**Background**

We make small floor-care appliances and sell them through retailers. Our range lacks a robot vacuum and mop for flats with hard floors and a few short-pile rugs. Buyers want daily cleaning without attention and compare prices closely, so this is a cheap product and cost matters in every choice. We expect to sell 60,000 a year. We mould, press, weld and assemble in house. Suppliers cast, turn, head, extrude, sinter, coil, cut, sew and plate for us, and also supply boards, motors and battery packs.

**Goals**

- Pick up dust, hair and crumbs, right up to the skirting board.
- Mop hard floors with 0.3 kg of water, and not drip when parked.
- Hold at least 0.2 l of dry dirt.
- Run for one hour with everything switched on, and recharge within 8 hours.
- Travel at 0.25 m/s or more.
- Cross door sills of 12 mm, and never drive off a stair.
- Let the user empty and refill it without tools, and change brushes and battery with a household screwdriver at most.

**Constraints**

- It must pass under furniture with 90 mm of clearance.
- It must turn on the spot inside a 380 mm circle, flexible bristles aside.
- It may weigh 3 kg at most without water.
- It must use our existing dock, which supplies 19 V through two sprung contacts. These lie 72 mm apart, 55 mm behind the robot's nose, rise to 13 mm above the floor and press with about 1 N each. The dock sends a 38 kHz infrared beam. The same supply must also fit directly, by a 5.5 by 2.1 mm plug.
- It works indoors among hair, grit and splashes.
- It must meet IEC 60335-2-2, and its battery IEC 62133-2.

## Design

**What the brief asks of the machine**

With 0.3 kg of water and a dry mass that I put at 2.5 kg, the robot weighs 2.8 kg, or 27 N. I estimate 8.5 N on each drive wheel; caster and mop cloth take the rest. The hardest moment is the 12 mm sill, and the hardest packing problem is the height of 90 mm.

**A round body under 90 mm**

A square body sweeps corners better, but one that turns inside 380 mm has sides of only 380 / √2 = 269 mm. A round one can be 330 mm wide, and when it turns beside a wall only its cloth and bristles touch. A ranging turret would give a proper map, but one 20 mm tall on a lid at 76 mm makes 96 mm. I therefore steer by wheel counts, bumper and infrared, and accept less orderly coverage. The bumper's crest is the highest point, at 80 mm.

The rear holds one removable tank with both dirt and water. Two separate containers would need two bays and two latches. Battery, fan and main board fill the front half, and the roller lies just behind the wheel axis.

**Wheels that stay down without lifting the body**

A rigid axle loses grip when the belly rests on a sill. Each wheel therefore sits on a trailing arm of 55.4 mm that drops through 28 degrees, or 26 mm. The motor lies on the pivot, and four spur stages fill the arm, so the gearbox is also the suspension. The ratio is 3 × 2.5 × 2.67 × 2.67 = 53.3. At 4,300 rpm the 66 mm wheel turns at 81 rpm, which gives 0.28 m/s.

For 0.15 N m at the wheel, with 80% efficiency, the motor gives 0.15 / (53.3 × 0.8) = 3.5 mN m. That is 1.6 W from a 3 W motor. Acetal and nylon gears alternate, so every mesh pairs unlike plastics.

The arm's spring pulls with 13 N on a lever of 21.3 mm, which makes 13 × 21.3 / 55.4 = 5 N at the wheel while the arm is up. This is less than the wheel carries, even with the tank out (about 6 N), so at rest the arm lies on its upper stop and the roller keeps its height. A spring above 6 × 55.4 / 21.3 = 15.6 N would let the body float. Driving with 0.15 N m adds 0.15 / 0.0554 = 2.7 N, which makes 7.7 N. That is below the 8.5 N with full water, but above the 6 N or so with little water, so the body would rise. The spring must therefore pull with at most (6 − 2.7) × 55.4 / 21.3 = 8.6 N, and whether a dropped wheel then still grips is to be worked out.

**Getting over a sill**

The nose has a ramp from 11 to 16 mm above the floor. The caster's fork is a cone of 32 degrees, so a sill slides under it whichever way the fork points. A drive wheel meets a 12 mm edge 25.5 mm ahead of its axle and needs 8.5 × 0.0255 = 0.22 N m, against a limit of 0.5. When the edge reaches the roller guard, the wheel has risen 6 mm, and the guard's frame passes at 14.7 mm. On a square approach torque and clearance suffice, but grip is the open question: from standstill the edge asks for a friction of 25.5 / 21 = 1.2, more than rubber usually gives. A few degrees off square, an arm of a side brush's hub, 5.4 mm above the floor, can meet the edge before the caster has lifted it clear.

**A roller that a user can pull out**

The roller carries two TPE blades and two bristle strips on an extruded ABS core 154 mm long. A direct drive would put the motor in line with it and shorten it. A toothed belt puts the motor above instead. Pulleys of 10 and 36 teeth give 1,190 rpm. The motor supplies 0.04 / (3.6 × 0.9) = 12 mN m, or 5.6 W of its 8 W. The belt case hangs to 5.4 mm above the floor; six more teeth would lower it by another 1.9 mm.

The roller plugs into its pulley with a coned hexagon, and its far end runs in a removable cap. The guard snaps in, so no tool is needed. Two side brushes of 75 mm radius bring dirt in from the walls.

**Air and water in one drawer**

Air goes from the roller through a 134 by 10 mm port and a rubber flap into the bin, then up through mesh and pleated filter to a 20 W blower. The bin measures about 171 × 46 × 34 mm, or 0.27 l. Its whole front is a door, so it empties with the filter in place.

The water room has about 126 cm² of plan. To the top mark that is 126 × 2.85 = 359 ml, less some 46 ml for finger recess and drip ridge. The tub is one moulding, and its deck is welded on 5.5 mm above the top mark, so no wall seam lies under water.

Gravity feed would go on dripping in the dock. A small pump meters the water instead; an hour's mopping needs 300 / 60 = 5 ml/min at most. A check valve that opens at 5 kPa holds back 500 mm of water, against about 20 mm in the tank. The sole presses the cloth by 0.5 mm over most of its area.

**Making 60,000 a year**

That volume pays for steel moulds. Housings are ABS with walls of about 2 mm and mostly 0.6 degrees of draft; the tank's shell is clear ABS, so the level shows. Nylon takes the knocks in caster fork and brush hubs. Roller core and blades are extruded and cut. Gaskets and lid are die-cut, the axles are cold-headed with rolled knurls, and the charging plates are stamped brass. Motors, blower, pump, pack, belt, bearing, bushes and filter media are bought.

**Power, sensing and wires**

Four lithium-ion cells of 3.5 Ah give 14.4 × 3.5 = 50.4 Wh for a load of 37 W. Cells of 2.6 Ah would cost less, but their 37.4 Wh would leave no margin over the hour. The charger supplies 0.7 A, so the main charge takes 3.5 / 0.7 = 5 h. A 6.3 A fuse and a side switch lie between the pack and the drives.

Four sensors watch for drops, three look ahead, and two receivers find the dock. Looms plug into 25 sockets on one board. Sockets share a plug type only where their pin-outs match, so a wrong plug can't put pack voltage on a sensor. Leads of one type can still be exchanged, and the end-of-line test must work each device by itself.

**Building and servicing it**

Arms, belt drive and tank are built as units. The chassis takes plates, sensors, switches and caster, then belt drive, arms, hoods and brush drives. The arm springs are hooked through hatches once the hoods are down. Fan, duct, board, top shell and bumper follow, then battery, brushes, roller and guard. The tank slides in last. The battery cover has two screws and each side brush one.

**Check against the brief**

- Height: met at rest, 80 mm against 90; the higher bin roof will make it 88 mm, and then the body must not rise on its springs by over 2 mm.
- Turning circle: met, 345 mm against 380, set by the cloth's rear edge.
- Dry mass: to be weighed; I estimate 2.5 kg.
- Speed: met, 0.28 m/s against 0.25.
- Water: met by volume, 359 − 46 = 313 ml for 0.3 kg.
- Dirt: missed. The bin has 0.27 l, but only 171 × 46 × 15 mm = 0.12 l lies below the port, and 0.2 l of dirt lying level reaches the port's top edge. Port and bin roof must rise by 8 mm and the bin lengthen by 5 mm, so that 171 × 51 × (15 + 8) mm = 0.2 l lies below the port. The water's top mark must rise too, because the longer bin takes some of its room. How deck, top shell and bumper rise with them is still to be worked out.
- Skirting: met for reach; the bristles pass the flank by 7 mm and the nose by 2 mm. Missed in a square corner, where they stop about 25 mm short. Longer bristles would sweep into the wheels, so the buyer must be asked whether corners may stay unswept.
- Pickup and mopping: to be tested.
- Dripping when parked: to be tested.
- One hour: to be tested. On paper a new pack gives 14.4 × 3.5 / 37 = 1.36 h, and 1.09 h at 80% capacity. With 2.6 Ah cells it would be 37.4 / 37 = 1.01 h when new, and an aged pack would fall short.
- Recharge in 8 hours: to be tested, because the final phase adds to the 5 h. At 90% efficiency the charger draws up to 0.7 × 16.8 / (19 × 0.9) = 0.69 A, and whether the dock can give that is to be confirmed. At 0.5 A the main charge alone would take 3.5 / 0.5 = 7 h.
- Sills: missed off square; a square approach is to be tested, because the tread's grooves must catch the edge and the cloth must not. The robot must take them nearly square. Where an edge stalls it, the controller backs off, turns and tries again. But slipping wheels go on counting, so it needs a sensor of true travel to notice the stall. Still to be worked out are a sensor that reads hard floors and rugs alike, its place in the underside and the run of its lead.
- Stairs: missed in reverse, for want of the same travel sensor; forwards to be tested. The front sensors lead the caster's contact by 20 mm, or 70 ms at full speed, and by only 10 mm just after reversing; none looks down at the rear. The controller reverses only over floor just crossed forwards, then creeps until the caster has swung round. Slipping wheels would miscount that floor, so the travel sensor must measure it. If stopping from full speed takes over 20 mm, the front sensors must move forward; the nose's lower wall leaves them only 3 mm, so nose and bumper strip must make room.
- Emptying and service: met; only battery and side brushes need a screwdriver.
- Plug: met, by a 5.5 by 2.1 mm socket in the right flank.
- Hair, grit and splashes: to be tested, above all at the roller's felt rings, the wheel axles and the vents.
- Dock: met for position, with plates 72 mm apart, 56 mm behind the nose and 10 mm above the floor. Docking is to be tested, because the dock's contacts slide past the openings of the front drop sensors and could catch there.
- Safety standards: to be tested.
- Cost: not costed.

The cloth can't lift, so the user must take it off before the robot cleans rugs. That saves a lifting drive but misses cleaning without attention, so it stays open until buyers have answered: will they take the cloth off, or must it lift?

The travel sensor, the weaker arm springs and the higher, longer bin aren't yet in the model that follows. Release must wait until the robot is safe at stairs, runs its hour, holds its dirt and crosses sills, and has passed the other tests above.

design.py (build123d, millimetres) builds the pieces and their assembly, and ends with product, the parts list, where each made piece names the folder of its shop programs. Its other words: bodies: what moves as one, the first standing still; joins: how the copies of a body hold; joints: a tree, each at 0 in the pose drawn; stops: copies that meet at the end of a range; couples: gears, screws, belts and cables; followers: pushed along until they touch; rolls: how it runs on the floor; springs: their two ends; cables: drawn only; order: each copy with the way it comes from, and how far; show: about six seconds of the product at work; along: threaded on before the wire is fixed; bends: pressed aside as the other moves; limbs: a latch, tab or flap that bends as part of its piece; yearly: how many are made in a year; spec: the ratings, loads, sizes and flows of such a product; drives: what moves each axis; tools: tool points with their payload. Part 1 of 4:

FILE: design.py
"""Robot vacuum and mop with a rear water tank. x is to the right, y forward, z up."""

import math
from functools import cache

from build123d import *


# Mouldings and their screws
WALL, PANEL = 2, 2.6  # PANEL: the body's floor and deck
DRAFT = 0.6  # degrees
FAR = 200  # beyond the rim
SCREW_D, SCREW_L, PILOT, CLEAR, BOSS = 2.6, 8, 2.05, 2.9, 5.4  # thread-forming screw of the body
SMALL_D, SMALL_L, SMALL_PILOT, SMALL_CLEAR, SMALL_BOSS = 2.2, 8, 1.7, 2.4, 4.4  # that of boards and gear cases
TINY_D, TINY_L, TINY_PILOT, TINY_BOSS = 1.7, 10, 1.3, 3.8  # that of the microswitches
DUCT_SCREW_L, BOARD_SCREW_L = 10, 6
PCB = 1.6

# Skin: outlines are (radius, height); a pair of points is an arc through the first to the second
RIM = 165
FLOOR, SEAM, CREASE, DECK, TOP = 11, 41, 55, 74, 76
INSIDE, CEILING = FLOOR + PANEL, DECK - PANEL
LOWER_SKIN = [(0, FLOOR), (142, FLOOR), ((155, 25), (163.8, SEAM))]
LOWER_ROOM = [(0, INSIDE), (141.2, INSIDE), ((153.3, 26.1), (161.6, SEAM))]
BEVEL = ((159.3, 64), (151, 71.6))
BEVEL_ROOM = ((157.6, 62.9), (149.9, 69.9))
UPPER_SKIN = [(164.2, SEAM), (RIM, CREASE), BEVEL, (146, DECK), (0, DECK)]
UPPER_ROOM = [(162.5, SEAM), (162.3, CREASE - 0.4), BEVEL_ROOM, (145.5, CEILING), (0, CEILING)]
FLANK_END = 3  # y where the flanks end and the bumper's gap begins
LID_R, LID_REAR_R = 142, 138.5
KEY_Y, KEY_W, KEY_L, TRIM_W, TRIM_L, TRIM_H, KEY_TRAVEL, KEY_PLAY = 102, 18, 38, 26, 50, 1.4, 0.25, 0.3
VENTS = [(158.4, 160.8, 186, 201), (153.6, 156.4, 188, 202), (148, 151.4, 190, 203)]  # left flank: radii and bearings
NICHE_X, NICHE_Y, NICHE_W, NICHE_TOP = 136.5, -52, 32, 37.5  # right flank
ROCKER_OFF, JACK_OFF, NICHE_Z = 6, -8.5, 30

# Bay and tank
BAY_ANGLE = 53  # of each side face from the rear
BAY_FRONT, BAY_HALF, RAIL_HALF, TANK_PLAY = -33, 97.6, 94.5, 0.5
BAY_WALL, BAY_DRAFT = 2.8, 0.5  # its front wall at the floor
TANK_FRONT, TANK_FOOT, TANK_JOINT, TANK_TOP, SHOULDER = -35.9, 4.5, 47, 68.5, 75
TANK_FLOOR, TANK_DECK, TANK_ROOF = 7, SEAM + WALL, TANK_TOP - WALL
RAIL_RAMP, RAIL_RAMP_Y, ROOF_RAMP_L = 4.5, (-58, -74), 7  # lead the tank in from below and from above
TUB_HALF, TUB_FRONT = 88, -43
TUB_R, TUB_WALL, TANK_RIM_R, STEP_R = 162.4, 2.4, 164.5, 139.2
BEAD_W, BEAD_H, BEAD_FLANK = 0.6, 0.3, 30  # energy director of the ultrasonic welds, drawn as moulded: welding melts it and shuts the seam
RECESS_W, RECESS_TOP, RECESS_Y = 78, 21, -138
WING_HALF, WING_FRONT, WING_RIM, LUG, LUG_TOP = 151, -47, 2, [(139, -55), (129.5, -90)], 16
FLOOR_RIB, FLOOR_BLOCK, FLOOR_RIB_H = [(41, -147), (67, -118)], (31, 38), 2.5
COVER_RIB_X, COVER_RIB_Y, COVER_RIB_FOOT, NUBS, NUB_Y, NUB_FOOT = 50, -140, 50, (-12, -6, 6, 12), (-151, -144.5), 68
TICKS, TICK_BEARING, TICK_L = (18, 27.5, 35.5), 228.5, 5.5  # 100, 200 and 300 ml
PARTITION_Y = -94  # between dirt and water
DRIP_Y, DRIP_L, DRIP_W, DRIP_Z, DRIP_H = -105, 164, 8, 17, 3.5
STANDPIPE_AT, STANDPIPE_D, RAIL_RING, RAIL_RING_SEAT = (-38, DRIP_Y), 8.4, (3, 1.5), DRIP_Z + DRIP_H + 2  # O-ring: bore and cord
OUTLETS = [(-74, 1.4), (-25, 1.1), (25, 1.1), (74, 1.4)]  # x and bore
TUBE_D, TUBE_BORE, TUBE_BEND, CLIP_AT, CLIP_POST_D = 4, 2, 6, (-23, -128, 25.5), 7
NIPPLE_AT, NIPPLE_D, NIPPLE_BORE, NIPPLE_L = (-101, -96), 2.8, 1.3, 4.5
PUMP_AT, PUMP_PORTS, PUMP_W, PUMP_HEAD, PUMP_L = (-73, -92, 55), (-4, 4), 16, 16, 42  # the middle of its head's face
VALVE_X, VALVE_L = -54, 8
FILL_AT, FILL_D, FILL_TOP, VENT_D = (71, -104), 14, 63, 3
NECK_RING, NECK_STEP, DRAINS = (18, 1.5), FILL_TOP - 3.15, [(91.5, -66), (91.5, -42)]
TANK_POSTS = [(-50, -122), (50, -122), (-87, -60), (87, -60)]
TANK_POST_TOP = 63
BOX_WALL, SEAL_T, SEAL_W, SEAL_GAP = 2.2, 3, 8, 2  # the filter's box, and the foam that seals it there
FILTER_HALF, FILTER_Y, FILTER_Z, FILTER_H = 55, (-88, TANK_FRONT - BOX_WALL - SEAL_GAP), TANK_DECK + 0.5, 11
PORT_W, PORT_H, AIR_PORT_Z = 72, 11, 55.5
DIRT_PORT_W, DIRT_PORT_H, DIRT_PORT_Z = 134, 10, 22
GASKET_RIM, GASKET_T = 5, 5
DOOR_FRONT, DOOR_T, DOOR_Z, DOOR_HALF = TANK_FRONT - 0.2, 2.4, (9.6, 40.5), TUB_HALF + 3.2
DOOR_AXIS, KNUCKLE_D, DOOR_PIN_L, DOOR_SWING, DOOR_STOP_Z = (-38.4, 10.6), 4.6, 10, 97, 8
MOUTH_HALF, MOUTH_Z, DOOR_SEAL_W, DOOR_SEAL_T, DOOR_RIB_Y = 82.6, (13.5, 36.2), 4.4, 3, -41.15  # the bin's opening
DOOR_HOOK_Z, DOOR_CATCH_Y, DOOR_HOOK_LIFT = (22, 30), -55, 5  # the lift is in degrees
FLAP_HALF, FLAP_Z, FLAP_ROOT, FLAP_T, FLAP_SWING = 70, (20.5, 35.8), 32.8, 0.5, 70
CONTACT_X, CONTACT_Z, CONTACT_PITCH = -78, 58, 8
RELEASE_HALF, RELEASE_Y, RELEASE_R, RELEASE_TRAVEL = 22, -127, 143.5, 3.5
CATCH_Y, CATCH_Z, HOOK_HALF, HOOK_FRONT = -123, 69, 12, -112  # the hook has a ramp of 20 degrees
RELEASE_PEGS, PEG_D, PEG_FOOT, PEG_POST_TOP = [(-11, -135), (11, -135)], 3.6, 47.5, 56
RELEASE_RIB_X, RELEASE_RIB_Y, RELEASE_RIB_TOP = 17, (-147, -138), 59.5
HOOK_PEG, HOOK_POST_TOP = (0, -118), 60.5  # a long guide under the hook keeps it from cocking
CLOTH_R, CLOTH_Y, CLOTH_FRONT, CLOTH_CORNER, CLOTH_T, BINDING_W = 156.1, -13.5, -39.2, 16, 5, 2.7
TAPE, TAPE_T, TAPES = (70, 20), 0.6, [(-90, -70), (90, -70), (0, -122)]  # sunk in, so that the whole sole presses the cloth by 0.5, about 3 N

# Nose and bumper
NOSE_ARC, NOSE_LOW_R, NOSE_R, NOSE_STEP, NOSE_TOP, SIDE_TOP = 60, 146, 153, 26.3, 66, 30
LEDGE, LEDGE_R, NOSE_FOOT, NOSE_RAMP = NOSE_TOP + WALL, NOSE_R + 0.5, 138, 16  # the ramp of 33 degrees rides up a step of 15
BUMPER_END, BUMPER_TRAVEL, BUMPER_FOOT, BUMPER_SIDE_FOOT, STRIP_ARC, STRIP_T = 8, 4, 26, 31, 56, 2.4
BUMPER_SKIN = [(RIM, BUMPER_FOOT), (164.6, 62), (152.6, 80), (151, 80), (146.5, 76.2), (146.5, 74.6)]
BUMPER_ROOM = [(162.8, BUMPER_FOOT), (162.4, 61.3), (151.5, 77.4), (147.8, 74.6)]
STRIP_SCREWS, STRIP_SCREW_R, COLUMN_R = (-52, -24, 24, 52), 161.9, 160  # degrees from the nose
GUIDE_PEGS, GUIDE_R, GUIDE_D, GUIDE_SWAY = (-72, 72), 150.5, 4, 1.3
WINDOW_HALF, WINDOW_Z, WINDOW_R = 126, (47, 60), 163.6
EYES, EYE_R, EYE_Z, EYE_OPENING, MULLION = (-40, 0, 40), 147.4, 48.5, 32, 3  # obstacle sensors
DOCK_EYES, DOCK_OPENING = (-13, 13), 14  # the receivers that steer it along the dock's beams
LEAF_T, LEAF_W, LEAF_Z, LEAF_FLAT, LEAF_ARM, LEAF_BEND, LEAF_BEND_R = 0.3, 7, 33, 22, 34, 5.2, 12
LEAF_TAB_W, LEAF_TAB_Z, LEAF_TAB_R, LEAF_SCREW_Y = 8, 44, 2, 147
BUMP_SWITCHES, BUMP_SWITCH_R, BUMP_SWITCH_Z = (-52, 52), 151.2, NOSE_STEP + WALL + 4

# Wheel modules. In an arm's own frame z runs outboard along the pivot and the axle lies at -x
TRACK, WHEEL_D, WHEEL_W, HUB_D, TREADS = 226, 66, 16, 56, 20
AXLE_Z = WHEEL_D / 2
STAGES = [(0.5, 12, 36), (0.6, 12, 30), (0.7, 12, 32), (0.7, 12, 32)]  # module, teeth of pinion and wheel
SHIFT, BACKLASH = 0.3, 0.12
SHAFTS = [-round(sum(m * (a + b) / 2 for m, a, b in STAGES[:k]), 2) for k in range(5)]  # motor, three pins, axle
ARM, ARM_DROP = -SHAFTS[4], 28
WHEEL_RATIO = math.prod(b / a for _, a, b in STAGES)
CASE_X, CASE_R, CASE_H = 122.5, 15.2, 13.5
CASE_SCREWS = [(x, y) for x in ((SHAFTS[1] + SHAFTS[2]) / 2, (SHAFTS[3] + SHAFTS[4]) / 2) for y in (-12.6, 12.6)]
WHEEL_AT = TRACK / 2 - CASE_X
PIN_D, PIN_L, LOW_SEAT, HIGH_SEAT = 2, 16, 2.2, 5.2
GEAR_HUB, GATE_R, THRUST_D, RELIEF_D, RELIEF = 6.4, 2.5, 3.4, 7.2, 0.6  # a cluster bears on a land round its pin; its gate runs in the relief outside
MOTOR_D, MOTOR_L, MOTOR_SCREWS, MOTOR_FLAT, ENCODER_Z = 24.4, 30.8, 8.5, 0.6, -32
SLEEVE_D, JOURNAL_D, TRUNNION_D, PIVOT_PLAY = 30.3, 27.8, 6, 0.3
HORN_R, HORN_LEAN, HORN_PIN, FINGER_R = 22, ARM_DROP / 2, 4.5, 26
HORN = (HORN_R * math.sin(math.radians(HORN_LEAN)), HORN_R * math.cos(math.radians(HORN_LEAN)))
WELL_IN, WELL_OUT, WELL_WALL, HOOD_TOP = 103.5, 141.5, 2.4, 64
WELL = [(WELL_IN, -35), (123, -35), (123, -26), (WELL_OUT, -26), (WELL_OUT, 64), (138.8, 71.8), (WELL_IN, 71.8)]
HOOD_EARS, EAR_SPIGOT = [(112, -42), (148.5, -10), (112, 79)], 1.2
ANCHOR_X, ANCHOR_Y, ANCHOR_D = 129.5, -20, 4.4
ARM_SPRING_D, ARM_SPRING_WIRE, SPRING_HATCH = 6.5, 0.8, (8, 34)
ARM_SPRING_L = round(ARM + HORN[0] - HORN_PIN / 2 - ANCHOR_Y - ANCHOR_D / 2, 1)  # between its two pins
LIFT_SWITCH = (113.4, 42, 61)  # middle between its holes, on the hood's pad

# Roller and its belt drive
ROLLER_Y, ROLLER_Z, ROLLER_D, ROLLER_L, CORE_D, CORE_BORE = -9, 20, 40, 154, 24, 9
BITE = 0.5  # by which the bristles reach into the floor
SLOT_R, SLOT_W, SLOT_H, SLOT_NECK = 7.3, 5, 2.2, 2.6
CHANNEL_R, CHANNEL_X = 22, (-87.8, 80.6)
CHANNEL_TOP = ROLLER_Z + CHANNEL_R + WALL
CAP_D, CAP_W, CAP_X, CAP_L, CAP_POCKET_X, HEX = 26, 11, -80.7, 12, -98.2, 6
BELT_X, BELT_CASE_R, BELT_CASE_H, BELT_ANGLE = 83.2, 14.6, 13.8, 50
BELT_PITCH, BELT_TEETH, BELT_W, BELT_Z, BELT_C, PULLEYS = 2.032, 65, 4.8, 7.6, 41.83, (36, 10)  # MXL
BELT_LAND, BELT_BACK, BELT_TOOTH = 0.25, 0.38, 0.5
BELT_SCREWS, BELT_EARS, BELT_EAR_Z = (19, 29), [(75.5, -22), (75.5, -10)], 53
ROLLER_MOTOR_D, ROLLER_MOTOR_L, ROLLER_MOTOR_SCREWS, ROLLER_MOTOR_FLAT = 27.7, 37.8, 8, 0.65
BELT_SETTING = 0.4  # the motor slides so far each way to tension the belt
GUARD_X, GUARD_Y, GUARD_T = (-100, 82.5), (-35.6, 18.85), 2.4
FRONT_CLIP_Y, REAR_CLIP_Y = 19, BAY_FRONT - 0.1
FRONT_CLIPS, REAR_CLIPS, CLIP_W, CLIP_T, CLIP_Z, CLIP_PLAY, BARB = (-84, 66), (-76, 76), 6, 1.5, 22, 0.2, 1
PULL_TAB_X, PULL_TAB_Y, PULL_TAB_Z = (62, 78), -42, (6.9, 8.8)

# Fan, duct, battery, caster, side brushes and sensors
FAN_AT, FAN_R, FAN_Z, FAN_H, FAN_MOTOR_D, FAN_INLET, FAN_PEG = (-46, 50), 31, 25, 25, 28, 30, (-20, 24)
DUCT_Z, DUCT_R, DUCT_MOUTH = AIR_PORT_Z - WALL, 24, -27.1
DUCT_EARS = [(-50, -14), (39, -12), (-24, 79)]
BATTERY, BATTERY_BAY = (70, 37, 37), (-5, 77, 36, 74.5)
BATTERY_ROOF = INSIDE + BATTERY[2] + 0.2
BATTERY_END = 6  # x of the pack's free end; its lead lies beyond
BATTERY_PLUG_AT, BATTERY_PLUG, BATTERY_PLUG_Z, BATTERY_PITCH = (0.5, 64), (6.5, 15.5), (34, BATTERY_ROOF + WALL + 1.2), 2.5
PAD, PAD_T, PAD_SINK = (50, 25), 2, 1.1
BATTERY_SCREWS = [(4, 82.5), (52, 28)]
CASTER_Y, CASTER_TRAIL, CASTER_D, CASTER_W, FORK_R, CASTER_ROOF, CASTER_TOWER, STEM_D = 116, 5, 24, 12, 20, 35, 48, 4
SKID_R, SKID_Z = 8, 4  # the fork is a cone of 32 degrees that lifts the wheel until a step is only so high
BRUSH_AT, BRUSH_MOTOR_AT, BRUSH_R, BRUSH_HUB_R, BRUSH_ARM_R, BRUSH_DRIVE_Z = (97, 92), (72, 97.5), 75, 13, 27, 18
BRUSH_EAR_R, BRUSH_EAR_ANGLE, BRUSH_SQUARE, BRUSH_POSE = 21, 150, 4, 80
PLATE_AT, PLATE_W, PLATE_L, PLATE_T, PLATE_Z, PLATE_TAB_Z, PLATE_BEND_R = (36, 109), 20, 18, 0.46, 10, 20, 0.6
CLIFFS = [(35, 131, -15, 22), (-35, 131, 15, 22), (151, 19, 90, 33), (-151, 19, 90, 33)]  # x, y, bearing, seat height
SENSOR_L, SENSOR_W, SENSOR_HOLES, CUP_L, CUP_W, CUP_FLANGE = 25, 10, 9.5, 14, 7, 1.2
OPTICS_X, SEPTUM = 3, 1.2  # emitter and receiver lie either side of a black wall
RIB_T, RIB_H = 1.3, 3
TOWERS, TOWER_TOP = [(-112, -66), (112, -66), (-69, 121), (69, 121), (24, 25)], 58
BOARD_Z = 57
BOARD = [(-52, 86), (10, 86), (10, 38), (74, 38), (74, 100), (46, 131), (-46, 131), (-52, 125)]
BOARD_SCREWS = [(16, 44), (58, 44), (58, 70), (-15, 118), (15, 118)]
BOARD_RESTS = [(-42, 87.5), (-44, 120), (44, 120)]
SOCKET_PITCH, SOCKET_DEPTH, SOCKET_PINS, SOCKET_H = 2, 9, 7.7, 4.8  # JST PH
POWER_PITCH, POWER_DEPTH, POWER_PINS, POWER_H = 2.5, 13, 9.1, 6.1  # JST XH
SUPPLY_PITCH, SUPPLY_DEPTH, SUPPLY_PINS, SUPPLY_H = 2.5, 9.7, 8.2, 4.2  # JST EH
FINE_PITCH, FINE_DEPTH, FINE_MIDDLE, FINE_H = 1.5, 7.5, 5.5, 3.7  # JST ZH, surface mount
# Sockets take the same plug only where they have the same pins
POWER_SOCKETS = ("battery", "power switch")
SUPPLY_SOCKETS = ("charging socket", "plates")
FINE_SOCKETS = ("key", "pump", "right lift", "right bump", "left bump", "left lift", "right dock", "left dock")  # the pump's two middle ways are empty
SOCKETS = {  # ways, the board's edge, and how far along it
    "left wheel": (5, 0, 18), "fan": (4, 0, 32), "key": (5, 0, 46), "battery": (5, 1, 14), "pump": (4, 1, 33),
    "roller": (2, 2, 22), "power switch": (4, 2, 33.5), "charging socket": (2, 3, 8),
    "right side cliff": (3, 3, 17), "right lift": (2, 3, 26), "right brush": (2, 3, 41), "right wheel": (5, 3, 52),
    "right bump": (2, 4, 9), "right eye": (3, 4, 25), "right dock": (3, 4, 35), "right cliff": (3, 5, 23), "plates": (2, 5, 33),
    "left dock": (3, 5, 46), "middle eye": (3, 5, 57), "left cliff": (3, 5, 69), "left eye": (3, 5, 83),
    "left bump": (2, 7, 9), "left brush": (2, 7, 17.5), "left side cliff": (3, 7, 26), "left lift": (2, 7, 34.5),
}
KEY_BOARD_Z, KEY_BOARD, KEY_BOARD_SCREWS = 64.4, (56, 22), [(-16, KEY_Y), (16, KEY_Y)]


# Sketches and features that the pieces share

def polar(r, bearing):
    return r * math.cos(math.radians(bearing)), r * math.sin(math.radians(bearing))


def both(points):
    """The points and their mirror images on the left."""
    return [(s * x, y) for s in (1, -1) for x, y in points]


def facing(angle, r=0, z=0):
    """A place on the nose, so many degrees to the right of ahead; its y points outward."""
    return Rot(0, 0, -angle) * Pos(0, r, z)


def outline(points, r=0):
    """A face inside straight lines and arcs, its corners rounded to r."""
    with BuildSketch() as face:
        with BuildLine():
            here = points[0]
            for step in [*points[1:], points[0]]:
                if isinstance(step[0], tuple):
                    ThreePointArc(here, *step)
                    here = step[1]
                elif step != here:
                    Line(here, step)
                    here = step
        make_face()
        if r:
            fillet(face.vertices(), r)
    return face.sketch


def oblong(x0, x1, y0, y1, r=0):
    return outline([(x0, y0), (x1, y0), (x1, y1), (x0, y1)], r)


def centred(w, h, r=0, at=(0, 0)):
    return oblong(at[0] - w / 2, at[0] + w / 2, at[1] - h / 2, at[1] + h / 2, r)


def discs(d, *places):
    with BuildSketch() as face:
        with Locations(*(places or [(0, 0)])):
            Circle(d / 2)
    return face.sketch


def stadium(a, b, d):
    with BuildSketch() as face:
        SlotCenterPoint(((a[0] + b[0]) / 2, (a[1] + b[1]) / 2), b, d)
    return face.sketch


def hexagon(across):
    with BuildSketch() as face:
        RegularPolygon(across / 2, 6, major_radius=False)
    return face.sketch


def sector(r0, r1, a0, a1):
    mid = (a0 + a1) / 2
    return outline([polar(r0, a0), polar(r1, a0), (polar(r1, mid), polar(r1, a1)), polar(r0, a1), (polar(r0, mid), polar(r0, a0))])


def grown(sketch, by, kind=Kind.INTERSECTION):
    with BuildSketch() as face:
        add(sketch)
        offset(amount=by, kind=kind)
    return face.sketch


def merged(sketches):
    with BuildSketch() as face:
        for sketch in sketches:
            add(sketch)
    return face.sketch


def prism(sketch, z0, z1, taper=DRAFT, on=Plane.XY):
    """The sketch, true at z0, drawn out to z1 with draft."""
    base, way = on.offset(z0), on.z_dir * math.copysign(1, z1 - z0)
    lumps = []
    for face in sketch.faces():
        with BuildPart() as lump:
            extrude(base * face, amount=abs(z1 - z0), dir=way)
            if taper:
                draft([f for f in lump.faces() if abs(f.normal_at().dot(way)) < 1e-4], Plane(base.origin, z_dir=way), taper)
        lumps += lump.solids()
    return lumps


def pad(sketch, z0, z1, taper=DRAFT, on=Plane.XY):
    add(prism(sketch, z0, z1, taper, on))


def pocket(sketch, z0, z1, taper=DRAFT, on=Plane.XY):
    add(prism(sketch, z0, z1, taper, on), mode=Mode.SUBTRACT)


def pierce(sketch, z0, z1, on=Plane.XY):
    pocket(sketch, z0, z1, 0, on)


def trim(sketch, z0, z1, taper=DRAFT, on=Plane.XY):
    add(prism(sketch, z0, z1, taper, on), mode=Mode.INTERSECT)


def turn(profile, mode=Mode.ADD, at=(0, 0)):
    """Revolves an outline of (radius, height) about an upright axis."""
    revolve(Pos(*at) * (Plane.XZ * outline(profile)), Axis((*at, 0), (0, 0, 1)), mode=mode)


def pilots(places, mouth, bottom, d=PILOT, taper=0.5):
    """Cored holes with a lead-in at the mouth."""
    lead, narrowing = math.copysign(0.3, bottom - mouth), abs(bottom - mouth) * math.tan(math.radians(taper))
    with BuildPart() as pin:
        turn([(0, mouth), (d / 2 + 0.3, mouth), (d / 2, mouth + lead), (d / 2 - narrowing, bottom), (0, bottom)])
    add([Pos(*place) * pin.solid() for place in places], mode=Mode.SUBTRACT)


def bosses(places, root, tip, d=BOSS, pilot=PILOT, depth=None):
    """Screw bosses, d across at the tip, cored down to their root or to a depth."""
    pad(discs(d + 2 * abs(tip - root) * math.tan(math.radians(DRAFT)), *places), root, tip)
    pilots(places, tip, tip + math.copysign(depth or abs(tip - root) - 0.6, root - tip), pilot)


def press_seat(at, mouth, bottom, d):
    """A drafted bore whose straight ribs grip a bush or bearing over its whole length."""
    pilots([at], mouth, bottom, d + 0.2, DRAFT)
    pad(Pos(*at) * around(oblong(d / 2 - 0.045, d / 2 + 0.6, -0.45, 0.45), 8), bottom, mouth - 0.6, 0)


def bent(points, thickness, radius):
    """The edge view of a strip, bent to an inner radius, along its middle line."""
    with BuildSketch() as edge:
        with BuildLine():
            FilletPolyline(*points, radius=radius + thickness / 2)
        trace(line_width=thickness)
    return edge.sketch


def ring(outer, inner, at=(0, 0)):
    return discs(outer, at) - discs(inner, at)


def around(sketch, count, start=0):
    return merged(Rot(0, 0, start + k * 360 / count) * sketch for k in range(count))


def teeth(module, count, shift, phase=0):
    """An involute spur gear at 20 degrees, with a tooth at the bearing phase."""
    pressure, pitch = math.radians(20), module * count / 2
    base, tip, root = pitch * math.cos(pressure), pitch + module * (1 + shift), pitch - module * (1.25 - shift)
    involute = lambda a: math.tan(a) - a
    thick = module * (math.pi / 2 + 2 * shift * math.tan(pressure)) - BACKLASH / 2
    half = lambda r: math.degrees(thick / (2 * pitch) + involute(pressure) - involute(math.acos(min(base / r, 1))))
    foot = max(base, root)
    waist, points = (foot + tip) / 2, []
    for k in range(count):
        flank = lambda r, side: polar(r, phase + k * 360 / count + side * half(r))
        points += [flank(root, -1), flank(foot, -1), (flank(waist, -1), flank(tip, -1)), flank(tip, 1), (flank(waist, 1), flank(foot, 1)), flank(root, 1)]
    return outline(points)


def bay_plan(inset, half=BAY_HALF, front=BAY_FRONT):
    """The bay from above: parallel sides, then radial faces that lie inset inside the opening."""
    s, c = math.sin(math.radians(BAY_ANGLE)), math.cos(math.radians(BAY_ANGLE))
    along = lambda x: (x, -(x + inset * c) / s * c - inset * s)
    right = [(half, front), along(half), along(FAR - 20), (FAR - 20, -FAR)]
    return outline(right + [(-x, y) for x, y in right[::-1]])


def nose_plan(angle, inset=0):
    x, y = polar(FAR + 60, 90 - angle)
    return Pos(0, inset / math.sin(math.radians(angle))) * outline([(0, 0), (x, y), (x, FAR), (-x, FAR), (-x, y)])


FRONTWARD = Plane((0, 0, 0), x_dir=(1, 0, 0), z_dir=(0, -1, 0))  # sketches in x and z, drawn out to the rear


def air_port():
    return centred(PORT_W, PORT_H, 2, (0, AIR_PORT_Z + PORT_H / 2))


def dirt_port():
    return centred(DIRT_PORT_W, DIRT_PORT_H, 2, (0, DIRT_PORT_Z + DIRT_PORT_H / 2))


# Top shell, lid and key

def release_plan(play=0):
    return oblong(-RELEASE_HALF - play, RELEASE_HALF + play, -FAR, RELEASE_Y + play, 6 + play) & discs(2 * (RELEASE_R + play))


def key_plan(play=0):
    return centred(KEY_W + 2 * play, KEY_L + 2 * play, 6 + play, (0, KEY_Y))


def bay_opening():
    return bay_plan(-0.4) - discs(2 * LID_REAR_R - 0.7)


def guide_places():
    return [polar(GUIDE_R, 90 - a) for a in GUIDE_PEGS]


def guide_slots(d):
    """Diamonds: their flanks turn a push from the side into rearward travel, and centre the bumper again."""
    diamond = outline([(0, 0), (-GUIDE_SWAY, -BUMPER_TRAVEL / 2), (0, -BUMPER_TRAVEL - 0.4), (GUIDE_SWAY, -BUMPER_TRAVEL / 2)])
    return merged(Pos(*at) * grown(diamond, d / 2, Kind.ARC) for at in guide_places())


@cache
def shell_blank():
    """The top shell's outside as one solid."""
    with BuildPart() as blank:
        turn([(0, SEAM), *UPPER_SKIN])
        trim(oblong(-FAR, FAR, -FAR, FLANK_END), SEAM, TOP)
        turn([(0, NOSE_TOP), (LEDGE_R, NOSE_TOP), (LEDGE_R, LEDGE), (145.2, LEDGE), (145, DECK), (0, DECK)])
    return blank.part


def make_top_shell():
    with BuildPart() as room:
        turn([(0, SEAM), *UPPER_ROOM])
        trim(oblong(-FAR, FAR, -FAR, FLANK_END - WALL), SEAM, TOP)
        turn([(0, NOSE_TOP), (143.2, NOSE_TOP), (143, CEILING), (0, CEILING)])
        pad(oblong(-159, 159, -20, FAR) & discs(2 * 159), SEAM, NOSE_TOP - 3)
        pad(discs(2 * 154), SEAM, NOSE_TOP)
    with BuildPart() as bay_walls:
        pad(bay_plan(-2.5, BAY_HALF + 2, BAY_FRONT + 2) - bay_plan(0.05, BAY_HALF - 0.3, 0), DECK, SEAM)
        add(shell_blank(), mode=Mode.INTERSECT)
    with BuildPart() as bay_ribs:  # their rear ends are ramps, and the bar between them is the catch of the release
        ribs = [centred(RIB_T, FAR, at=(x, BAY_FRONT - 6 - FAR / 2)) for x in (-80, -50, -27, 27, 50, 80)]
        pad(merged([*ribs, oblong(-27, 27, RELEASE_Y, CATCH_Y)]), DECK - 1, CATCH_Z, 0)
        pad(merged(centred(2 * BAY_HALF + 1, RIB_T, at=(0, y)) for y in (-55, -78, -101)), DECK - 1, CATCH_Z + 0.5, 0)
        turn([(0, CATCH_Z), (LID_REAR_R - 1 - ROOF_RAMP_L, CATCH_Z), (LID_REAR_R - 1, CEILING), (LID_REAR_R - 1, DECK), (0, DECK)], Mode.INTERSECT)
    with BuildPart() as shell:
        add(shell_blank())
        add(room.part, mode=Mode.SUBTRACT)
        add(bay_walls.part)
        pocket(bay_opening(), SEAM, DECK)
        add(bay_ribs.part)
        pocket(release_plan(0.6), TOP, NOSE_TOP)
        pierce(oblong(-HOOK_HALF - 1, HOOK_HALF + 1, CATCH_Y, HOOK_FRONT + 1.5), CEILING, CEILING + 0.6)
        # ribs under the lid
        ribs = [oblong(x - RIB_T / 2, x + RIB_T / 2, -24, FAR) for x in (-88, -60, -32, 32, 60, 88)] + [centred(176, RIB_T, at=(0, y)) for y in (-24, 2, 28, 54, 78, 126)]
        pad(merged(ribs) & discs(2 * 144), CEILING, CATCH_Z, 0)
        # ears with the slots that guide the bumper and hold it against its leaf
        pad(guide_slots(9.4) - discs(2 * 146), NOSE_TOP, LEDGE, 0)
        pierce(guide_slots(GUIDE_D + 0.4), NOSE_TOP, LEDGE)
        # ribs that hold the nose's boards down, and the fins between each eye's emitter and receiver
        ribs = [facing(a, EYE_R - PCB / 2) * centred(12, 1.6) for a in EYES + DOCK_EYES] + [facing(a) * oblong(-0.9, 0.9, EYE_R - 1, NOSE_R) for a in EYES]
        pad(merged(ribs), NOSE_TOP, EYE_Z + SENSOR_W + 0.2)
        pad(merged(facing(a) * oblong(-0.75, 0.75, EYE_R + 0.1, NOSE_R - 0.2) for a in EYES), EYE_Z + SENSOR_W + 0.2, EYE_Z + 0.5)
        bosses(TOWERS, CEILING, TOWER_TOP)
        bosses(KEY_BOARD_SCREWS, CEILING, KEY_BOARD_Z + PCB, SMALL_BOSS, SMALL_PILOT, 7)
        pierce(key_plan(0.3), CEILING, DECK)
    return shell.part


def lid_plan():
    return discs(2 * LID_R) - (bay_plan(0) - discs(2 * LID_REAR_R)) - release_plan(0.6) - key_plan(1.8)


def make_lid():
    with BuildPart() as lid:
        pad(lid_plan(), DECK, TOP, 0)
    return lid.part


def make_key_trim():
    with BuildPart() as trim_ring:
        pad(centred(TRIM_W, TRIM_L, 10, (0, KEY_Y)), TOP, TOP + TRIM_H, 0)
        fillet(trim_ring.faces().sort_by(Axis.Z)[-1].edges(), 1.2)
        pad(key_plan(1.7), TOP, DECK, 0)
        pierce(key_plan(0.3), DECK, TOP + TRIM_H)
    return trim_ring.part


def make_key():
    """Smoked, so that the lamp and the remote control shine through. It rests on its switch; the play over its flange keeps that from being held down."""
    top, flange = TOP + 1, CEILING - KEY_PLAY
    foot = flange - 1
    with BuildPart() as key:
        pad(key_plan(), flange, top)
        fillet(key.faces().sort_by(Axis.Z)[-1].edges(), 0.8)
        pad(key_plan(1.5), foot, flange, 0)
        pocket(key_plan(-1.5), foot, top - 1.6)
        pad(discs(3.4, (0, KEY_Y)), top - 1.6, KEY_BOARD_Z + PCB + 5)  # presses the switch
        pierce(centred(KEY_W, 0.6, at=(0, KEY_Y - 7)), top - 0.3, top)  # seam
    return key.part


# Bumper

def column_places():
    return [polar(STRIP_SCREW_R, 90 - a) for a in STRIP_SCREWS]


def window_plan():
    return oblong(-WINDOW_HALF, WINDOW_HALF, *WINDOW_Z, 3)


def eye_openings():
    """A mullion parts each eye's opening, so that the window can't mirror its emitter into its receiver."""
    def opening(angle, width, r):
        x, half = polar(RIM - 2, 90 - angle)[0], polar(width / 2, angle)[0]
        return oblong(x - half, x + half, WINDOW_Z[0] + 2, WINDOW_Z[1] - 2, r)
    return merged([*[opening(a, EYE_OPENING, 2) - opening(a, MULLION, 0) for a in EYES], *[opening(a, DOCK_OPENING, 2) for a in DOCK_EYES]])


def make_bumper():
    with BuildPart() as envelope:
        turn([(0, BUMPER_FOOT), *BUMPER_SKIN[:4], (0, 80)])
        turn([(0, 74.6), (147, 74.6), (147, 76.2), (151.2, 79.5), (0, 81)], Mode.SUBTRACT)
    with BuildPart() as inner:
        pad(merged(facing(a) * oblong(-2.3, 2.3, COLUMN_R - 0.7, 163.6, 1) for a in STRIP_SCREWS), 70, BUMPER_FOOT)
        pad(merged(facing(a) * oblong(-0.7, 0.7, 150.5, 160) for a in (-82, -58, -30, 0, 30, 58, 82, *GUIDE_PEGS)), 79, LEDGE + 0.2)
        pad(merged(oblong(s * 147.5, s * 164, BUMPER_END, BUMPER_END + 1.6) for s in (1, -1)), 79, LEDGE + 0.2, 0)
        pad(discs(GUIDE_D + 0.25, *guide_places()), 78.5, NOSE_TOP - 0.8)
        pad(oblong(-40, 40, NOSE_R - 5, RIM) - discs(2 * LEDGE_R, (0, BUMPER_TRAVEL)), LEDGE + 2, NOSE_TOP + 0.3, 0)  # takes a knock on the ledge
        add(envelope.part, mode=Mode.INTERSECT)
    with BuildPart() as fins:  # behind the mullions
        pad(merged(facing(a) * oblong(-0.8, 0.8, LEDGE_R + BUMPER_TRAVEL + 0.2, WINDOW_R - 0.3, 0.7) for a in EYES), LEDGE, WINDOW_Z[0])
        add(envelope.part, mode=Mode.INTERSECT)
    with BuildPart() as recess:
        turn([(WINDOW_R, 40), (FAR, 40), (FAR, 70), (WINDOW_R, 70)])
        trim(window_plan(), -90, -FAR, 0, FRONTWARD)
    with BuildPart() as bumper:
        turn(BUMPER_SKIN + BUMPER_ROOM[::-1])
        add(inner.part)
        trim(oblong(-FAR, FAR, BUMPER_END, FAR), BUMPER_FOOT, 81)
        pocket(oblong(-FAR, FAR, 0, FAR - 1) - nose_plan(STRIP_ARC), BUMPER_FOOT, BUMPER_SIDE_FOOT)
        add(recess.part, mode=Mode.SUBTRACT)
        pierce(eye_openings(), -100, -FAR, FRONTWARD)
        add(fins.part)
        pilots(column_places(), BUMPER_FOOT, BUMPER_FOOT + 8, SMALL_PILOT)
    return bumper.part


def make_bumper_window():  # passes infrared
    with BuildPart() as window:
        turn([(WINDOW_R, 40), (RIM, 40), (RIM, 70), (WINDOW_R, 70)])
        trim(grown(window_plan(), -0.15), -90, -FAR, 0, FRONTWARD)
    return window.part


def make_bumper_strip():  # hooks under the nose's step
    foot = BUMPER_FOOT - STRIP_T
    with BuildPart() as strip:
        turn([(150.5, foot), (164.4, foot), (RIM, foot + 0.6), (RIM, BUMPER_FOOT), (150.5, BUMPER_FOOT)])
        trim(nose_plan(STRIP_ARC), foot, BUMPER_FOOT, 0)
        pierce(discs(SMALL_CLEAR, *column_places()), foot, BUMPER_FOOT)
    return strip.part


# Water tank

def tub_plan(inset=0):
    return bay_plan(TANK_PLAY + inset, TUB_HALF - inset, TUB_FRONT - inset) & discs(2 * (TUB_R - inset))


def tank_plan(inset=0, r=TANK_RIM_R):
    return bay_plan(TANK_PLAY + inset, BAY_HALF - TANK_PLAY - inset, TANK_FRONT - inset) & discs(2 * (r - inset))


def dirt_plan(inset=0):
    return oblong(inset - TUB_HALF, TUB_HALF - inset, PARTITION_Y + inset, TUB_FRONT - inset)


def chambers(inset):
    """The rooms of water and dirt, so far in from the far faces of their walls."""
    return tub_plan(inset) - dirt_plan(TUB_WALL - inset) + dirt_plan(inset)


def recess_plan(wall=0):
    return oblong(-RECESS_W / 2 - wall, RECESS_W / 2 + wall, -FAR, RECESS_Y + wall, 2 + wall)


def drip_plan(inset=0):
    return stadium((-(DRIP_L - DRIP_W) / 2, DRIP_Y), ((DRIP_L - DRIP_W) / 2, DRIP_Y), DRIP_W - 2 * inset)


def mouth_plan(by=0):
    return oblong(-MOUTH_HALF - by, MOUTH_HALF + by, MOUTH_Z[0] - by, MOUTH_Z[1] + by, 1 + by)


def nipple(at, root, way, d=NIPPLE_D):
    """A spigot that a tube is stretched over."""
    tip = root + way * NIPPLE_L
    turn([(0, root), (d / 2, root), (d / 2 - 0.05, tip - way * 0.8), (d / 2 - 0.25, tip), (0, tip)], at=at)


def wing_plan(inset=0):
    return oblong(inset - WING_HALF, WING_HALF - inset, -FAR, WING_FRONT - inset, 5 - inset) & discs(2 * (TUB_R - inset))


def tongues():
    """They carry the door's lugs and stop its swing"""
    return merged(oblong(s * MOUTH_HALF, s * DOOR_HALF, TUB_FRONT - 1, DOOR_FRONT) for s in (1, -1))


def sole_plan():
    return merged([wing_plan(), oblong(-DOOR_HALF, DOOR_HALF, -60, TUB_FRONT), tongues()])


def tape_plan(by=0):
    return centred(TAPE[0] + 2 * by, TAPE[1] + 2 * by, 3 + by)


def make_tank_bottom():
    """The whole tub in one moulding, so that no seam of its walls lies under water."""
    x, y, z = CLIP_AT
    catch = [(TUB_HALF - 1, DOOR_CATCH_Y + 0.25), (TUB_HALF + 1.3, DOOR_CATCH_Y + 0.25), (TUB_HALF + 1.3, DOOR_CATCH_Y + 1.6), (TUB_HALF - 1, DOOR_CATCH_Y + 7)]
    with BuildPart() as bottom:
        pad(sole_plan(), TANK_FOOT, TANK_FLOOR, 0)
        pad(tub_plan() - chambers(TUB_WALL), TANK_FLOOR, SEAM - BEAD_H)
        # energy director along the top of every wall: one level seam, 5 above the 300 ml mark
        pad(tub_plan((TUB_WALL - BEAD_W) / 2) - chambers((TUB_WALL + BEAD_W) / 2), SEAM - BEAD_H, SEAM, BEAD_FLANK)
        pad(recess_plan(WALL) & discs(2 * (TUB_R - 1)), TANK_FLOOR, RECESS_TOP + WALL)
        pocket(recess_plan(), TANK_FOOT, RECESS_TOP)
        with Locations(*[Rot(0, 0, TICK_BEARING) * Pos(TUB_R - (z - TANK_FLOOR) * math.tan(math.radians(DRAFT)) + 0.8, 0, z) for z in TICKS]):
            Box(2, TICK_L, 0.8, mode=Mode.SUBTRACT)
        # rims and lugs of the wings, and the ribs and blocks beside the recess
        pad(wing_plan() - wing_plan(WING_RIM) - bay_plan(-WALL) - discs(2 * (WING_HALF - 1)), TANK_FLOOR, TANK_FLOOR + WING_RIM, 0)
        pad(merged(stadium(*[(s * x, y) for x, y in LUG], 2.4) for s in (1, -1)), TANK_FLOOR, LUG_TOP)
        pad(merged(stadium(*[(s * x, y) for x, y in FLOOR_RIB], 1.8) for s in (1, -1)), TANK_FLOOR, TANK_FLOOR + FLOOR_RIB_H, 0)
        pad(merged(oblong(s * FLOOR_BLOCK[0], s * FLOOR_BLOCK[1], RECESS_Y + 1, RECESS_Y + 5) for s in (1, -1)), TANK_FLOOR, TANK_FLOOR + FLOOR_RIB_H, 0)
        # ridge under the drip rail, and the post that grips the suction tube
        pad(drip_plan(-0.1), TANK_FLOOR, DRIP_Z)
        pocket(drip_plan(1.7), TANK_FOOT, DRIP_Z - 1.8)
        pierce(merged(discs(d, (at, DRIP_Y)) for at, d in OUTLETS), DRIP_Z - 2, DRIP_Z)
        pad(drip_plan(1.5) - drip_plan(2.5), DRIP_Z, DRIP_Z + 0.6, 0)
        pad(discs(CLIP_POST_D, (x, y)), TANK_FLOOR, z + 2.5)
        pocket(discs(CLIP_POST_D - 3.6, (x, y)), TANK_FOOT, z - TUBE_D)
        pierce(stadium((y, z), (y, z + 8), TUBE_D - 0.3), x - 4, x + 4, Plane.YZ)
        # the bin's mouth, the door's lugs and catches, and the tapes' recesses
        pierce(mouth_plan(), -TUB_FRONT - 1, -TUB_FRONT + 4, FRONTWARD)
        pad(tongues(), TANK_FLOOR, DOOR_STOP_Z, 0)
        pad(merged(oblong(s * TUB_HALF, s * DOOR_HALF, DOOR_AXIS[0] - 2.8, DOOR_FRONT) for s in (1, -1)), DOOR_STOP_Z, DOOR_AXIS[1] + 2.7)
        pierce(discs(PIN_D + 0.2, DOOR_AXIS), -DOOR_HALF - 1, DOOR_HALF + 1, Plane.YZ)
        pad(merged(outline([(s * x, y) for x, y in catch]) for s in (1, -1)), TANK_FLOOR, DOOR_HOOK_Z[1] + 1)
        pierce(merged(Pos(*at) * tape_plan(0.3) for at in TAPES), TANK_FOOT, CLOTH_T + TAPE_T)
    return bottom.part


def hook_windows():
    return merged(oblong(s * (TUB_HALF - 1.4), s * (TUB_HALF + 1.5), *DOOR_HOOK_Z) for s in (1, -1))


def make_dust_door():
    """The bin's whole front: with the tank out and its two hooks lifted, it swings down."""
    front, back, (low, high), middle = -DOOR_FRONT, -DOOR_FRONT + DOOR_T, DOOR_Z, DOOR_SEAL_W / 2
    hook = [(1.5, DOOR_FRONT - DOOR_T), (1.3, DOOR_CATCH_Y), (0.3, DOOR_CATCH_Y), (0.3, DOOR_CATCH_Y - 0.6), (1.9, DOOR_CATCH_Y - 5.5), (2.9, DOOR_CATCH_Y - 5.5), (3.2, DOOR_FRONT - DOOR_T)]
    with BuildPart() as hooks:
        pad(merged(outline([(s * (TUB_HALF + x), y) for x, y in hook]) for s in (1, -1)), *DOOR_HOOK_Z, 0)
        trim(oblong(-FAR, FAR, *DOOR_HOOK_Z), back, -DOOR_CATCH_Y + 6, on=FRONTWARD)
    with BuildPart() as door:
        pad(oblong(0.2 - TUB_HALF, TUB_HALF - 0.2, low, high) + oblong(-DOOR_HALF, DOOR_HALF, DOOR_AXIS[1] + 4.2, high), front, back, 0, FRONTWARD)
        pierce(dirt_port() + hook_windows(), front, back, FRONTWARD)
        pierce(grown(dirt_port(), GASKET_RIM + 1.5, Kind.ARC), front, front + 0.25, FRONTWARD)  # seat of the bay's gasket
        pad(mouth_plan(middle + 0.8) - mouth_plan(middle - 0.8), back, -DOOR_RIB_Y, 0, FRONTWARD)  # presses the seal by a third
        pad(centred(2 * MOUTH_HALF - 6, 1.6, at=(0, DIRT_PORT_Z - 5)), back, back + 7, on=FRONTWARD)
        add(hooks.part)
        for s in (1, -1):
            pad(discs(KNUCKLE_D, DOOR_AXIS), s * (DOOR_HALF - DOOR_PIN_L - 1.6), s * (TUB_HALF - 0.2), 0, Plane.YZ)
            pierce(discs(PIN_D - 0.05, DOOR_AXIS), s * (DOOR_HALF - DOOR_PIN_L), s * TUB_HALF, Plane.YZ)
    return door.part


def door_seal_plan():
    return Pos(0, -sum(MOUTH_Z) / 2) * (mouth_plan(DOOR_SEAL_W) - mouth_plan())


def make_door_seal():
    with BuildPart() as seal:
        pad(door_seal_plan(), 0, DOOR_SEAL_T, 0)
    return seal.part


def flap_plan():
    return oblong(-FLAP_HALF, FLAP_HALF, *FLAP_Z, 1.5)


def make_dust_flap():  # glued along its top; about 60 Pa of suction lift it
    with BuildPart() as flap:
        pad(flap_plan(), DOOR_T - DOOR_FRONT, DOOR_T - DOOR_FRONT + FLAP_T, 0, FRONTWARD)
    return flap.part


def filter_plan(by=0):
    return oblong(-FILTER_HALF - by, FILTER_HALF + by, FILTER_Y[0] - by, FILTER_Y[1] + by, 2 + max(by, -1))


def hatch_plan(by=0):
    """The outside of the filter's box, running out through the tank's front."""
    by += SEAL_GAP + BOX_WALL
    return oblong(-FILTER_HALF - by, FILTER_HALF + by, FILTER_Y[0] - by, TANK_FRONT + 12, 2 + by)


def air_notch():
    return oblong(-PORT_W / 2, PORT_W / 2, TANK_FRONT - 3, TANK_FRONT + 3)

def make_tank_body():
    """The deck, welded on the tub. Pump, valve and their tubes lie dry on top of it."""
    x, y, z = PUMP_AT
    socket_d, mouth, socket_top = RAIL_RING[0] + 2 * 0.83 * RAIL_RING[1], RAIL_RING_SEAT - 1.5, RAIL_RING_SEAT + 3
    with BuildPart() as body:
        pad(tank_plan(), SEAM, TANK_JOINT)
        pad(tank_plan(WALL + 0.1), TANK_JOINT, TANK_JOINT + 1.5, 0)
        pocket(tank_plan(WALL + 1.1), TANK_JOINT + 1.5, TANK_DECK)
        pad(merged(oblong(s * RELEASE_RIB_X - 0.8, s * RELEASE_RIB_X + 0.8, *RELEASE_RIB_Y) for s in (1, -1)), TANK_DECK, RELEASE_RIB_TOP)
        # lips that place it on the tub, drains beside the tub, and the filter's box
        pad(chambers(TUB_WALL - 0.2) - chambers(TUB_WALL + 1), SEAM, SEAM - 1.5, 0)
        pierce(discs(3, *both(DRAINS)), SEAM, TANK_DECK)
        pad(hatch_plan() & tank_plan(), SEAM, TANK_ROOF)
        pocket(filter_plan(SEAL_GAP), TANK_DECK, TANK_ROOF, -DRAFT)
        pocket(air_notch(), TANK_ROOF, AIR_PORT_Z)
        pierce(filter_plan(-3) & dirt_plan(TUB_WALL + 1.6), SEAM, TANK_DECK)
        # filling neck, with the step for its O-ring
        pad(discs(NECK_RING[0] + 4.4, FILL_AT), TANK_DECK, NECK_STEP)
        pad(discs(NECK_RING[0], FILL_AT), NECK_STEP, FILL_TOP)
        pocket(discs(NECK_RING[0] + 0.4, FILL_AT), SEAM, NECK_STEP - WALL)
        pocket(discs(FILL_D, FILL_AT), FILL_TOP, NECK_STEP - WALL)
        # nipples through the deck, and the standpipe that finds the drip rail's spigot as the deck goes on
        nipple(NIPPLE_AT, SEAM, -1)
        nipple(NIPPLE_AT, TANK_DECK, 1)
        nipple(STANDPIPE_AT, TANK_DECK, 1)
        pad(discs(STANDPIPE_D, STANDPIPE_AT), SEAM, mouth)
        pilots([STANDPIPE_AT], mouth, socket_top, socket_d + 0.04)
        pocket(discs(socket_d - 1.1, STANDPIPE_AT), socket_top, SEAM)
        pierce(discs(NIPPLE_BORE, NIPPLE_AT, STANDPIPE_AT), SEAM - NIPPLE_L, TANK_DECK + NIPPLE_L)
        # the pump's cradle and the posts
        pad(merged(centred(1.6, PUMP_L - 14, at=(x + s * (PUMP_W / 2 + 0.8), y + PUMP_L / 2 - 3)) for s in (1, -1)), TANK_DECK, z + 1)
        pad(merged(centred(10, 1.6, at=(x, y + along)) for along in (-0.8, PUMP_L + 0.8)), TANK_DECK, z - 3)
        pad(merged(centred(10, 1.6, at=(x, y + along)) for along in (8, PUMP_L - 8)), TANK_DECK, z - PUMP_W / 2)
        bosses(TANK_POSTS, TANK_DECK, TANK_POST_TOP)
        bosses(RELEASE_PEGS, TANK_DECK, PEG_POST_TOP, 7.6, PEG_D + 0.5, PEG_POST_TOP - PEG_FOOT + RELEASE_TRAVEL)
        bosses([HOOK_PEG], TANK_DECK, HOOK_POST_TOP, 7.2, PEG_D + 0.5, HOOK_POST_TOP - PEG_FOOT + RELEASE_TRAVEL + 0.5)
    return body.part


def release_window(play):
    return release_plan(play) + oblong(-HOOK_HALF - play, HOOK_HALF + play, RELEASE_Y - 2, HOOK_FRONT + play)


def contact_plan(d):
    return discs(d, *[(CONTACT_X + s * CONTACT_PITCH / 2, CONTACT_Z) for s in (1, -1)])


def tank_cover_blank(inset):
    """The cover's outside as one solid, or the room that lies inset inside it."""
    outside = [(164.8, TANK_JOINT), (164.6, CREASE), BEVEL, (149, 73.6), (145, SHOULDER), (STEP_R + 0.1, SHOULDER), (STEP_R, TANK_TOP), (0, TANK_TOP)]
    room = [(162.6, TANK_JOINT), (162.4, CREASE - 0.4), BEVEL_ROOM, (147.8, 71.9), (144.6, SHOULDER - WALL), (STEP_R + 2.1, SHOULDER - WALL), (STEP_R + 2, TANK_ROOF), (0, TANK_ROOF)]
    with BuildPart() as blank:
        turn([(0, TANK_JOINT), *(room if inset else outside)])
        trim(tank_plan(inset, FAR - 25), TANK_JOINT, TOP)
    return blank.part


def make_tank_cover():
    with BuildPart() as ribs:
        pad(merged(oblong(s * COVER_RIB_X - 0.8, s * COVER_RIB_X + 0.8, -RIM, COVER_RIB_Y) for s in (1, -1)), TOP, COVER_RIB_FOOT)
        pad(merged([*[oblong(x - 0.7, x + 0.7, *NUB_Y) for x in NUBS], centred(27, 1.4, at=(0, NUB_Y[0] + 0.7))]), TOP, NUB_FOOT)
        add(tank_cover_blank(0), mode=Mode.INTERSECT)
    with BuildPart() as cover:
        add(tank_cover_blank(0))
        add(tank_cover_blank(WALL), mode=Mode.SUBTRACT)
        add(ribs.part)
        pocket(release_window(0.3), TOP, TANK_ROOF - 1)
        # opening for the filter's box, screw cups, and the cup for spilt water, whose floor presses the neck's O-ring
        pocket(hatch_plan(0.3), TANK_JOINT, TANK_TOP)
        pad(discs(9.4, *TANK_POSTS), TANK_ROOF, TANK_POST_TOP)
        pocket(discs(6, *TANK_POSTS), TANK_TOP, TANK_POST_TOP + WALL)
        pierce(discs(CLEAR, *TANK_POSTS), TANK_POST_TOP, TANK_TOP)
        pad(discs(FILL_D + 13.6, FILL_AT), TANK_ROOF, FILL_TOP - 2)
        pocket(discs(FILL_D + 10, FILL_AT), TANK_TOP, FILL_TOP - 0.2)
        pierce(discs(NECK_RING[0] + 0.4, FILL_AT), FILL_TOP - 2, FILL_TOP)
        pad(centred(12, 1.6, at=(PUMP_AT[0], PUMP_AT[1] + PUMP_L / 2)), TANK_ROOF, PUMP_AT[2] + PUMP_W / 2)
        pierce(contact_plan(2), -TANK_FRONT - 1, -TANK_FRONT + 3, FRONTWARD)
    return cover.part


def make_release():
    foot = TANK_ROOF - WALL
    with BuildPart() as release:
        pad(release_plan(0.1), foot, TOP)
        chamfer(release.faces().sort_by(Axis.Z)[-1].edges(), 0.6)
        # hook, stop ears and guide pegs
        pad(oblong(-HOOK_HALF, HOOK_HALF, RELEASE_Y - 1, HOOK_FRONT), foot, TANK_TOP - 0.6)
        pad(outline([(CATCH_Y, TANK_TOP - 1), (HOOK_FRONT - 0.2, TANK_TOP - 1), (HOOK_FRONT - 0.2, TANK_TOP - 0.4), (CATCH_Y + 1.4, CATCH_Z + 2.5), (CATCH_Y + 0.05, CATCH_Z + 2.5)]), -HOOK_HALF + 2, HOOK_HALF - 2, 0, Plane.YZ)
        pad(oblong(-RELEASE_HALF - 3.5, RELEASE_HALF + 3.5, -137, -131), foot, TANK_ROOF, 0)
        pocket(release_plan(-1.8), foot, TOP - WALL)
        pocket(oblong(-HOOK_HALF + 1.8, HOOK_HALF - 1.8, CATCH_Y + 1.5, HOOK_FRONT - 1.6), foot, TANK_TOP - 1.2)
        pad(discs(PEG_D + 0.45, *RELEASE_PEGS), TOP - WALL, PEG_FOOT)
        pad(discs(PEG_D + 0.35, HOOK_PEG), TANK_TOP - 1.2, PEG_FOOT)
    return release.part


def cloth_plan():
    with BuildSketch() as plan:
        add(discs(2 * CLOTH_R, (0, CLOTH_Y)) & oblong(-FAR, FAR, -FAR, CLOTH_FRONT))
        fillet(plan.vertices(), CLOTH_CORNER)
    return plan.sketch


def make_cloth():
    with BuildPart() as cloth:
        pad(cloth_plan(), 0, CLOTH_T, 0)
    return cloth.part


def make_binding():
    """The overlocked tape round the cloth's edge."""
    with BuildPart() as binding:
        pad(grown(cloth_plan(), BINDING_W, Kind.ARC), 0, CLOTH_T + 0.4, 0)
        fillet(binding.edges().filter_by(Axis.Z, reverse=True), 1.8)
        pierce(cloth_plan(), 0, CLOTH_T)
        pierce(grown(cloth_plan(), -2.5), 0, CLOTH_T + 0.4)
    return binding.part


# Chassis

NICHE_PANEL = Plane((NICHE_X + 0.1, NICHE_Y, NICHE_Z), x_dir=(0, 1, 0), z_dir=(1, 0, 0))
BRUSH_BEARING = math.degrees(math.atan2(BRUSH_AT[1] - BRUSH_MOTOR_AT[1], BRUSH_AT[0] - BRUSH_MOTOR_AT[0]))
BRUSH_EARS = [(BRUSH_MOTOR_AT[0] + x, BRUSH_MOTOR_AT[1] + y) for s in (1, -1) for x, y in [polar(BRUSH_EAR_R, BRUSH_BEARING + s * BRUSH_EAR_ANGLE)]]
PLATE_SCREW = (PLATE_AT[0], PLATE_AT[1] - PLATE_L / 2 - 5)
CONTACT_BLOCK = (14, 7)


def well_plan(by=0, side=1):
    plan = outline([(side * x, y) for x, y in WELL])
    return grown(plan, by) if by else plan


def niche_plan(by=0):
    return oblong(NICHE_X - by, FAR, NICHE_Y - NICHE_W / 2 - by, NICHE_Y + NICHE_W / 2 + by, 1.5 + by)


def niche_holes():
    return centred(ROCKER_CUT_L, ROCKER_CUT_W, at=(ROCKER_OFF, 0)) + discs(8.1, (JACK_OFF, 0))


def niche_land():
    return centred(NICHE_W - 3.8, 11.2)


def bay_windows():
    catches = [oblong(x - CLIP_W / 2 - CLIP_PLAY, x + CLIP_W / 2 + CLIP_PLAY, CLIP_Z, CLIP_Z + 4) for x in REAR_CLIPS]
    return merged([dirt_port(), air_port(), centred(*CONTACT_BLOCK, at=(CONTACT_X, CONTACT_Z)), *catches])


def battery_plan(by=0):
    x0, x1, y0, y1 = BATTERY_BAY
    return oblong(x0 - by, x1 + by, y0 - by, y1 + by, 1.5 + by)


def hatch_rebate(by=0):
    return merged([battery_plan(3 + by), *[stadium((x, y), (x, 55), 11 + 2 * by) for x, y in BATTERY_SCREWS]])


def battery_notch():
    return centred(BATTERY_PLUG[0] + 0.2, BATTERY_PLUG[1] + 0.2, at=BATTERY_PLUG_AT)


def bump_switch_place(angle):
    """The lever's tip lies where the bumper's screw column ends its travel."""
    return facing(angle, BUMP_SWITCH_R) * Pos(polar(BUMPER_TRAVEL, angle)[1] - math.copysign(5.3, angle), 0)


def cliff_places():
    return [Pos(x, y) * Rot(0, 0, a) for x, y, a, _ in CLIFFS]


def cup_plans(by=0):
    """A cliff sensor's two cups, one for its emitter and one for its receiver."""
    return merged(oblong(s * (SEPTUM / 2 + 0.15 - by), s * (CUP_L / 2 + by), -CUP_W / 2 - by, CUP_W / 2 + by, max(0.5, 1 + by)) for s in (1, -1))


def roller_channel(by):
    """The room of the roller and its end cap, grown by so much."""
    r, rear = CHANNEL_R + by, ROLLER_Y - CHANNEL_R - by
    crown = ((ROLLER_Y + polar(r, 45)[0], ROLLER_Z + polar(r, 45)[1]), (ROLLER_Y, ROLLER_Z + r))
    with BuildPart() as room:
        pad(outline([(rear - 1, FLOOR), (ROLLER_Y + r + 0.2, FLOOR), (ROLLER_Y + r, ROLLER_Z), crown, (rear - 1, ROLLER_Z + r)]), -100, 100, 0, Plane.YZ)
        trim(oblong(CHANNEL_X[0] - by, CHANNEL_X[1] + by, rear, 30), FLOOR, 50)
        pad(oblong(CAP_POCKET_X - by, CHANNEL_X[0] + 2, ROLLER_Y - CAP_W / 2 - 0.3 - by, ROLLER_Y + CAP_W / 2 + 0.3 + by), FLOOR, ROLLER_Z + CAP_W / 2 + 0.1 + by)
    return room.part


def spigot_notch(by=0):
    return outline([(ROLLER_Y - 5.2 - by, FLOOR - 1), (ROLLER_Y + 5.2 + by, FLOOR - 1), (ROLLER_Y + 5 + by, ROLLER_Z), ((ROLLER_Y, ROLLER_Z + 5 + by), (ROLLER_Y - 5 - by, ROLLER_Z))])


def chassis_blank(inset=0):
    """The chassis' outside as one solid, or with inset the room in it."""
    skin, top = (LOWER_ROOM, NOSE_TOP + 1) if inset else (LOWER_SKIN, NOSE_TOP)
    step = NOSE_STEP + inset
    wall = [(NOSE_R - 2.6, step), (NOSE_R - 2.2, top)] if inset else [(NOSE_R, step), (NOSE_R - 0.45, top)]
    with BuildPart() as nose:
        turn([skin[0], (NOSE_FOOT - 0.35 * inset, skin[0][1]), (NOSE_LOW_R - inset - 0.2, NOSE_RAMP + 0.8 * inset), (NOSE_LOW_R - inset, step), *wall, (0, top)])
        trim(nose_plan(NOSE_ARC + 1), FLOOR, top)
    with BuildPart() as blank:
        turn([*skin, (0, SEAM)])
        pocket(oblong(-FAR, FAR, FLANK_END, FAR), SEAM, SIDE_TOP)
        pocket(nose_plan(NOSE_ARC, -inset) - discs(2 * (NOSE_FOOT - 4 - inset)), FLOOR - 1, SEAM)
        add(nose.part)
    return blank.part
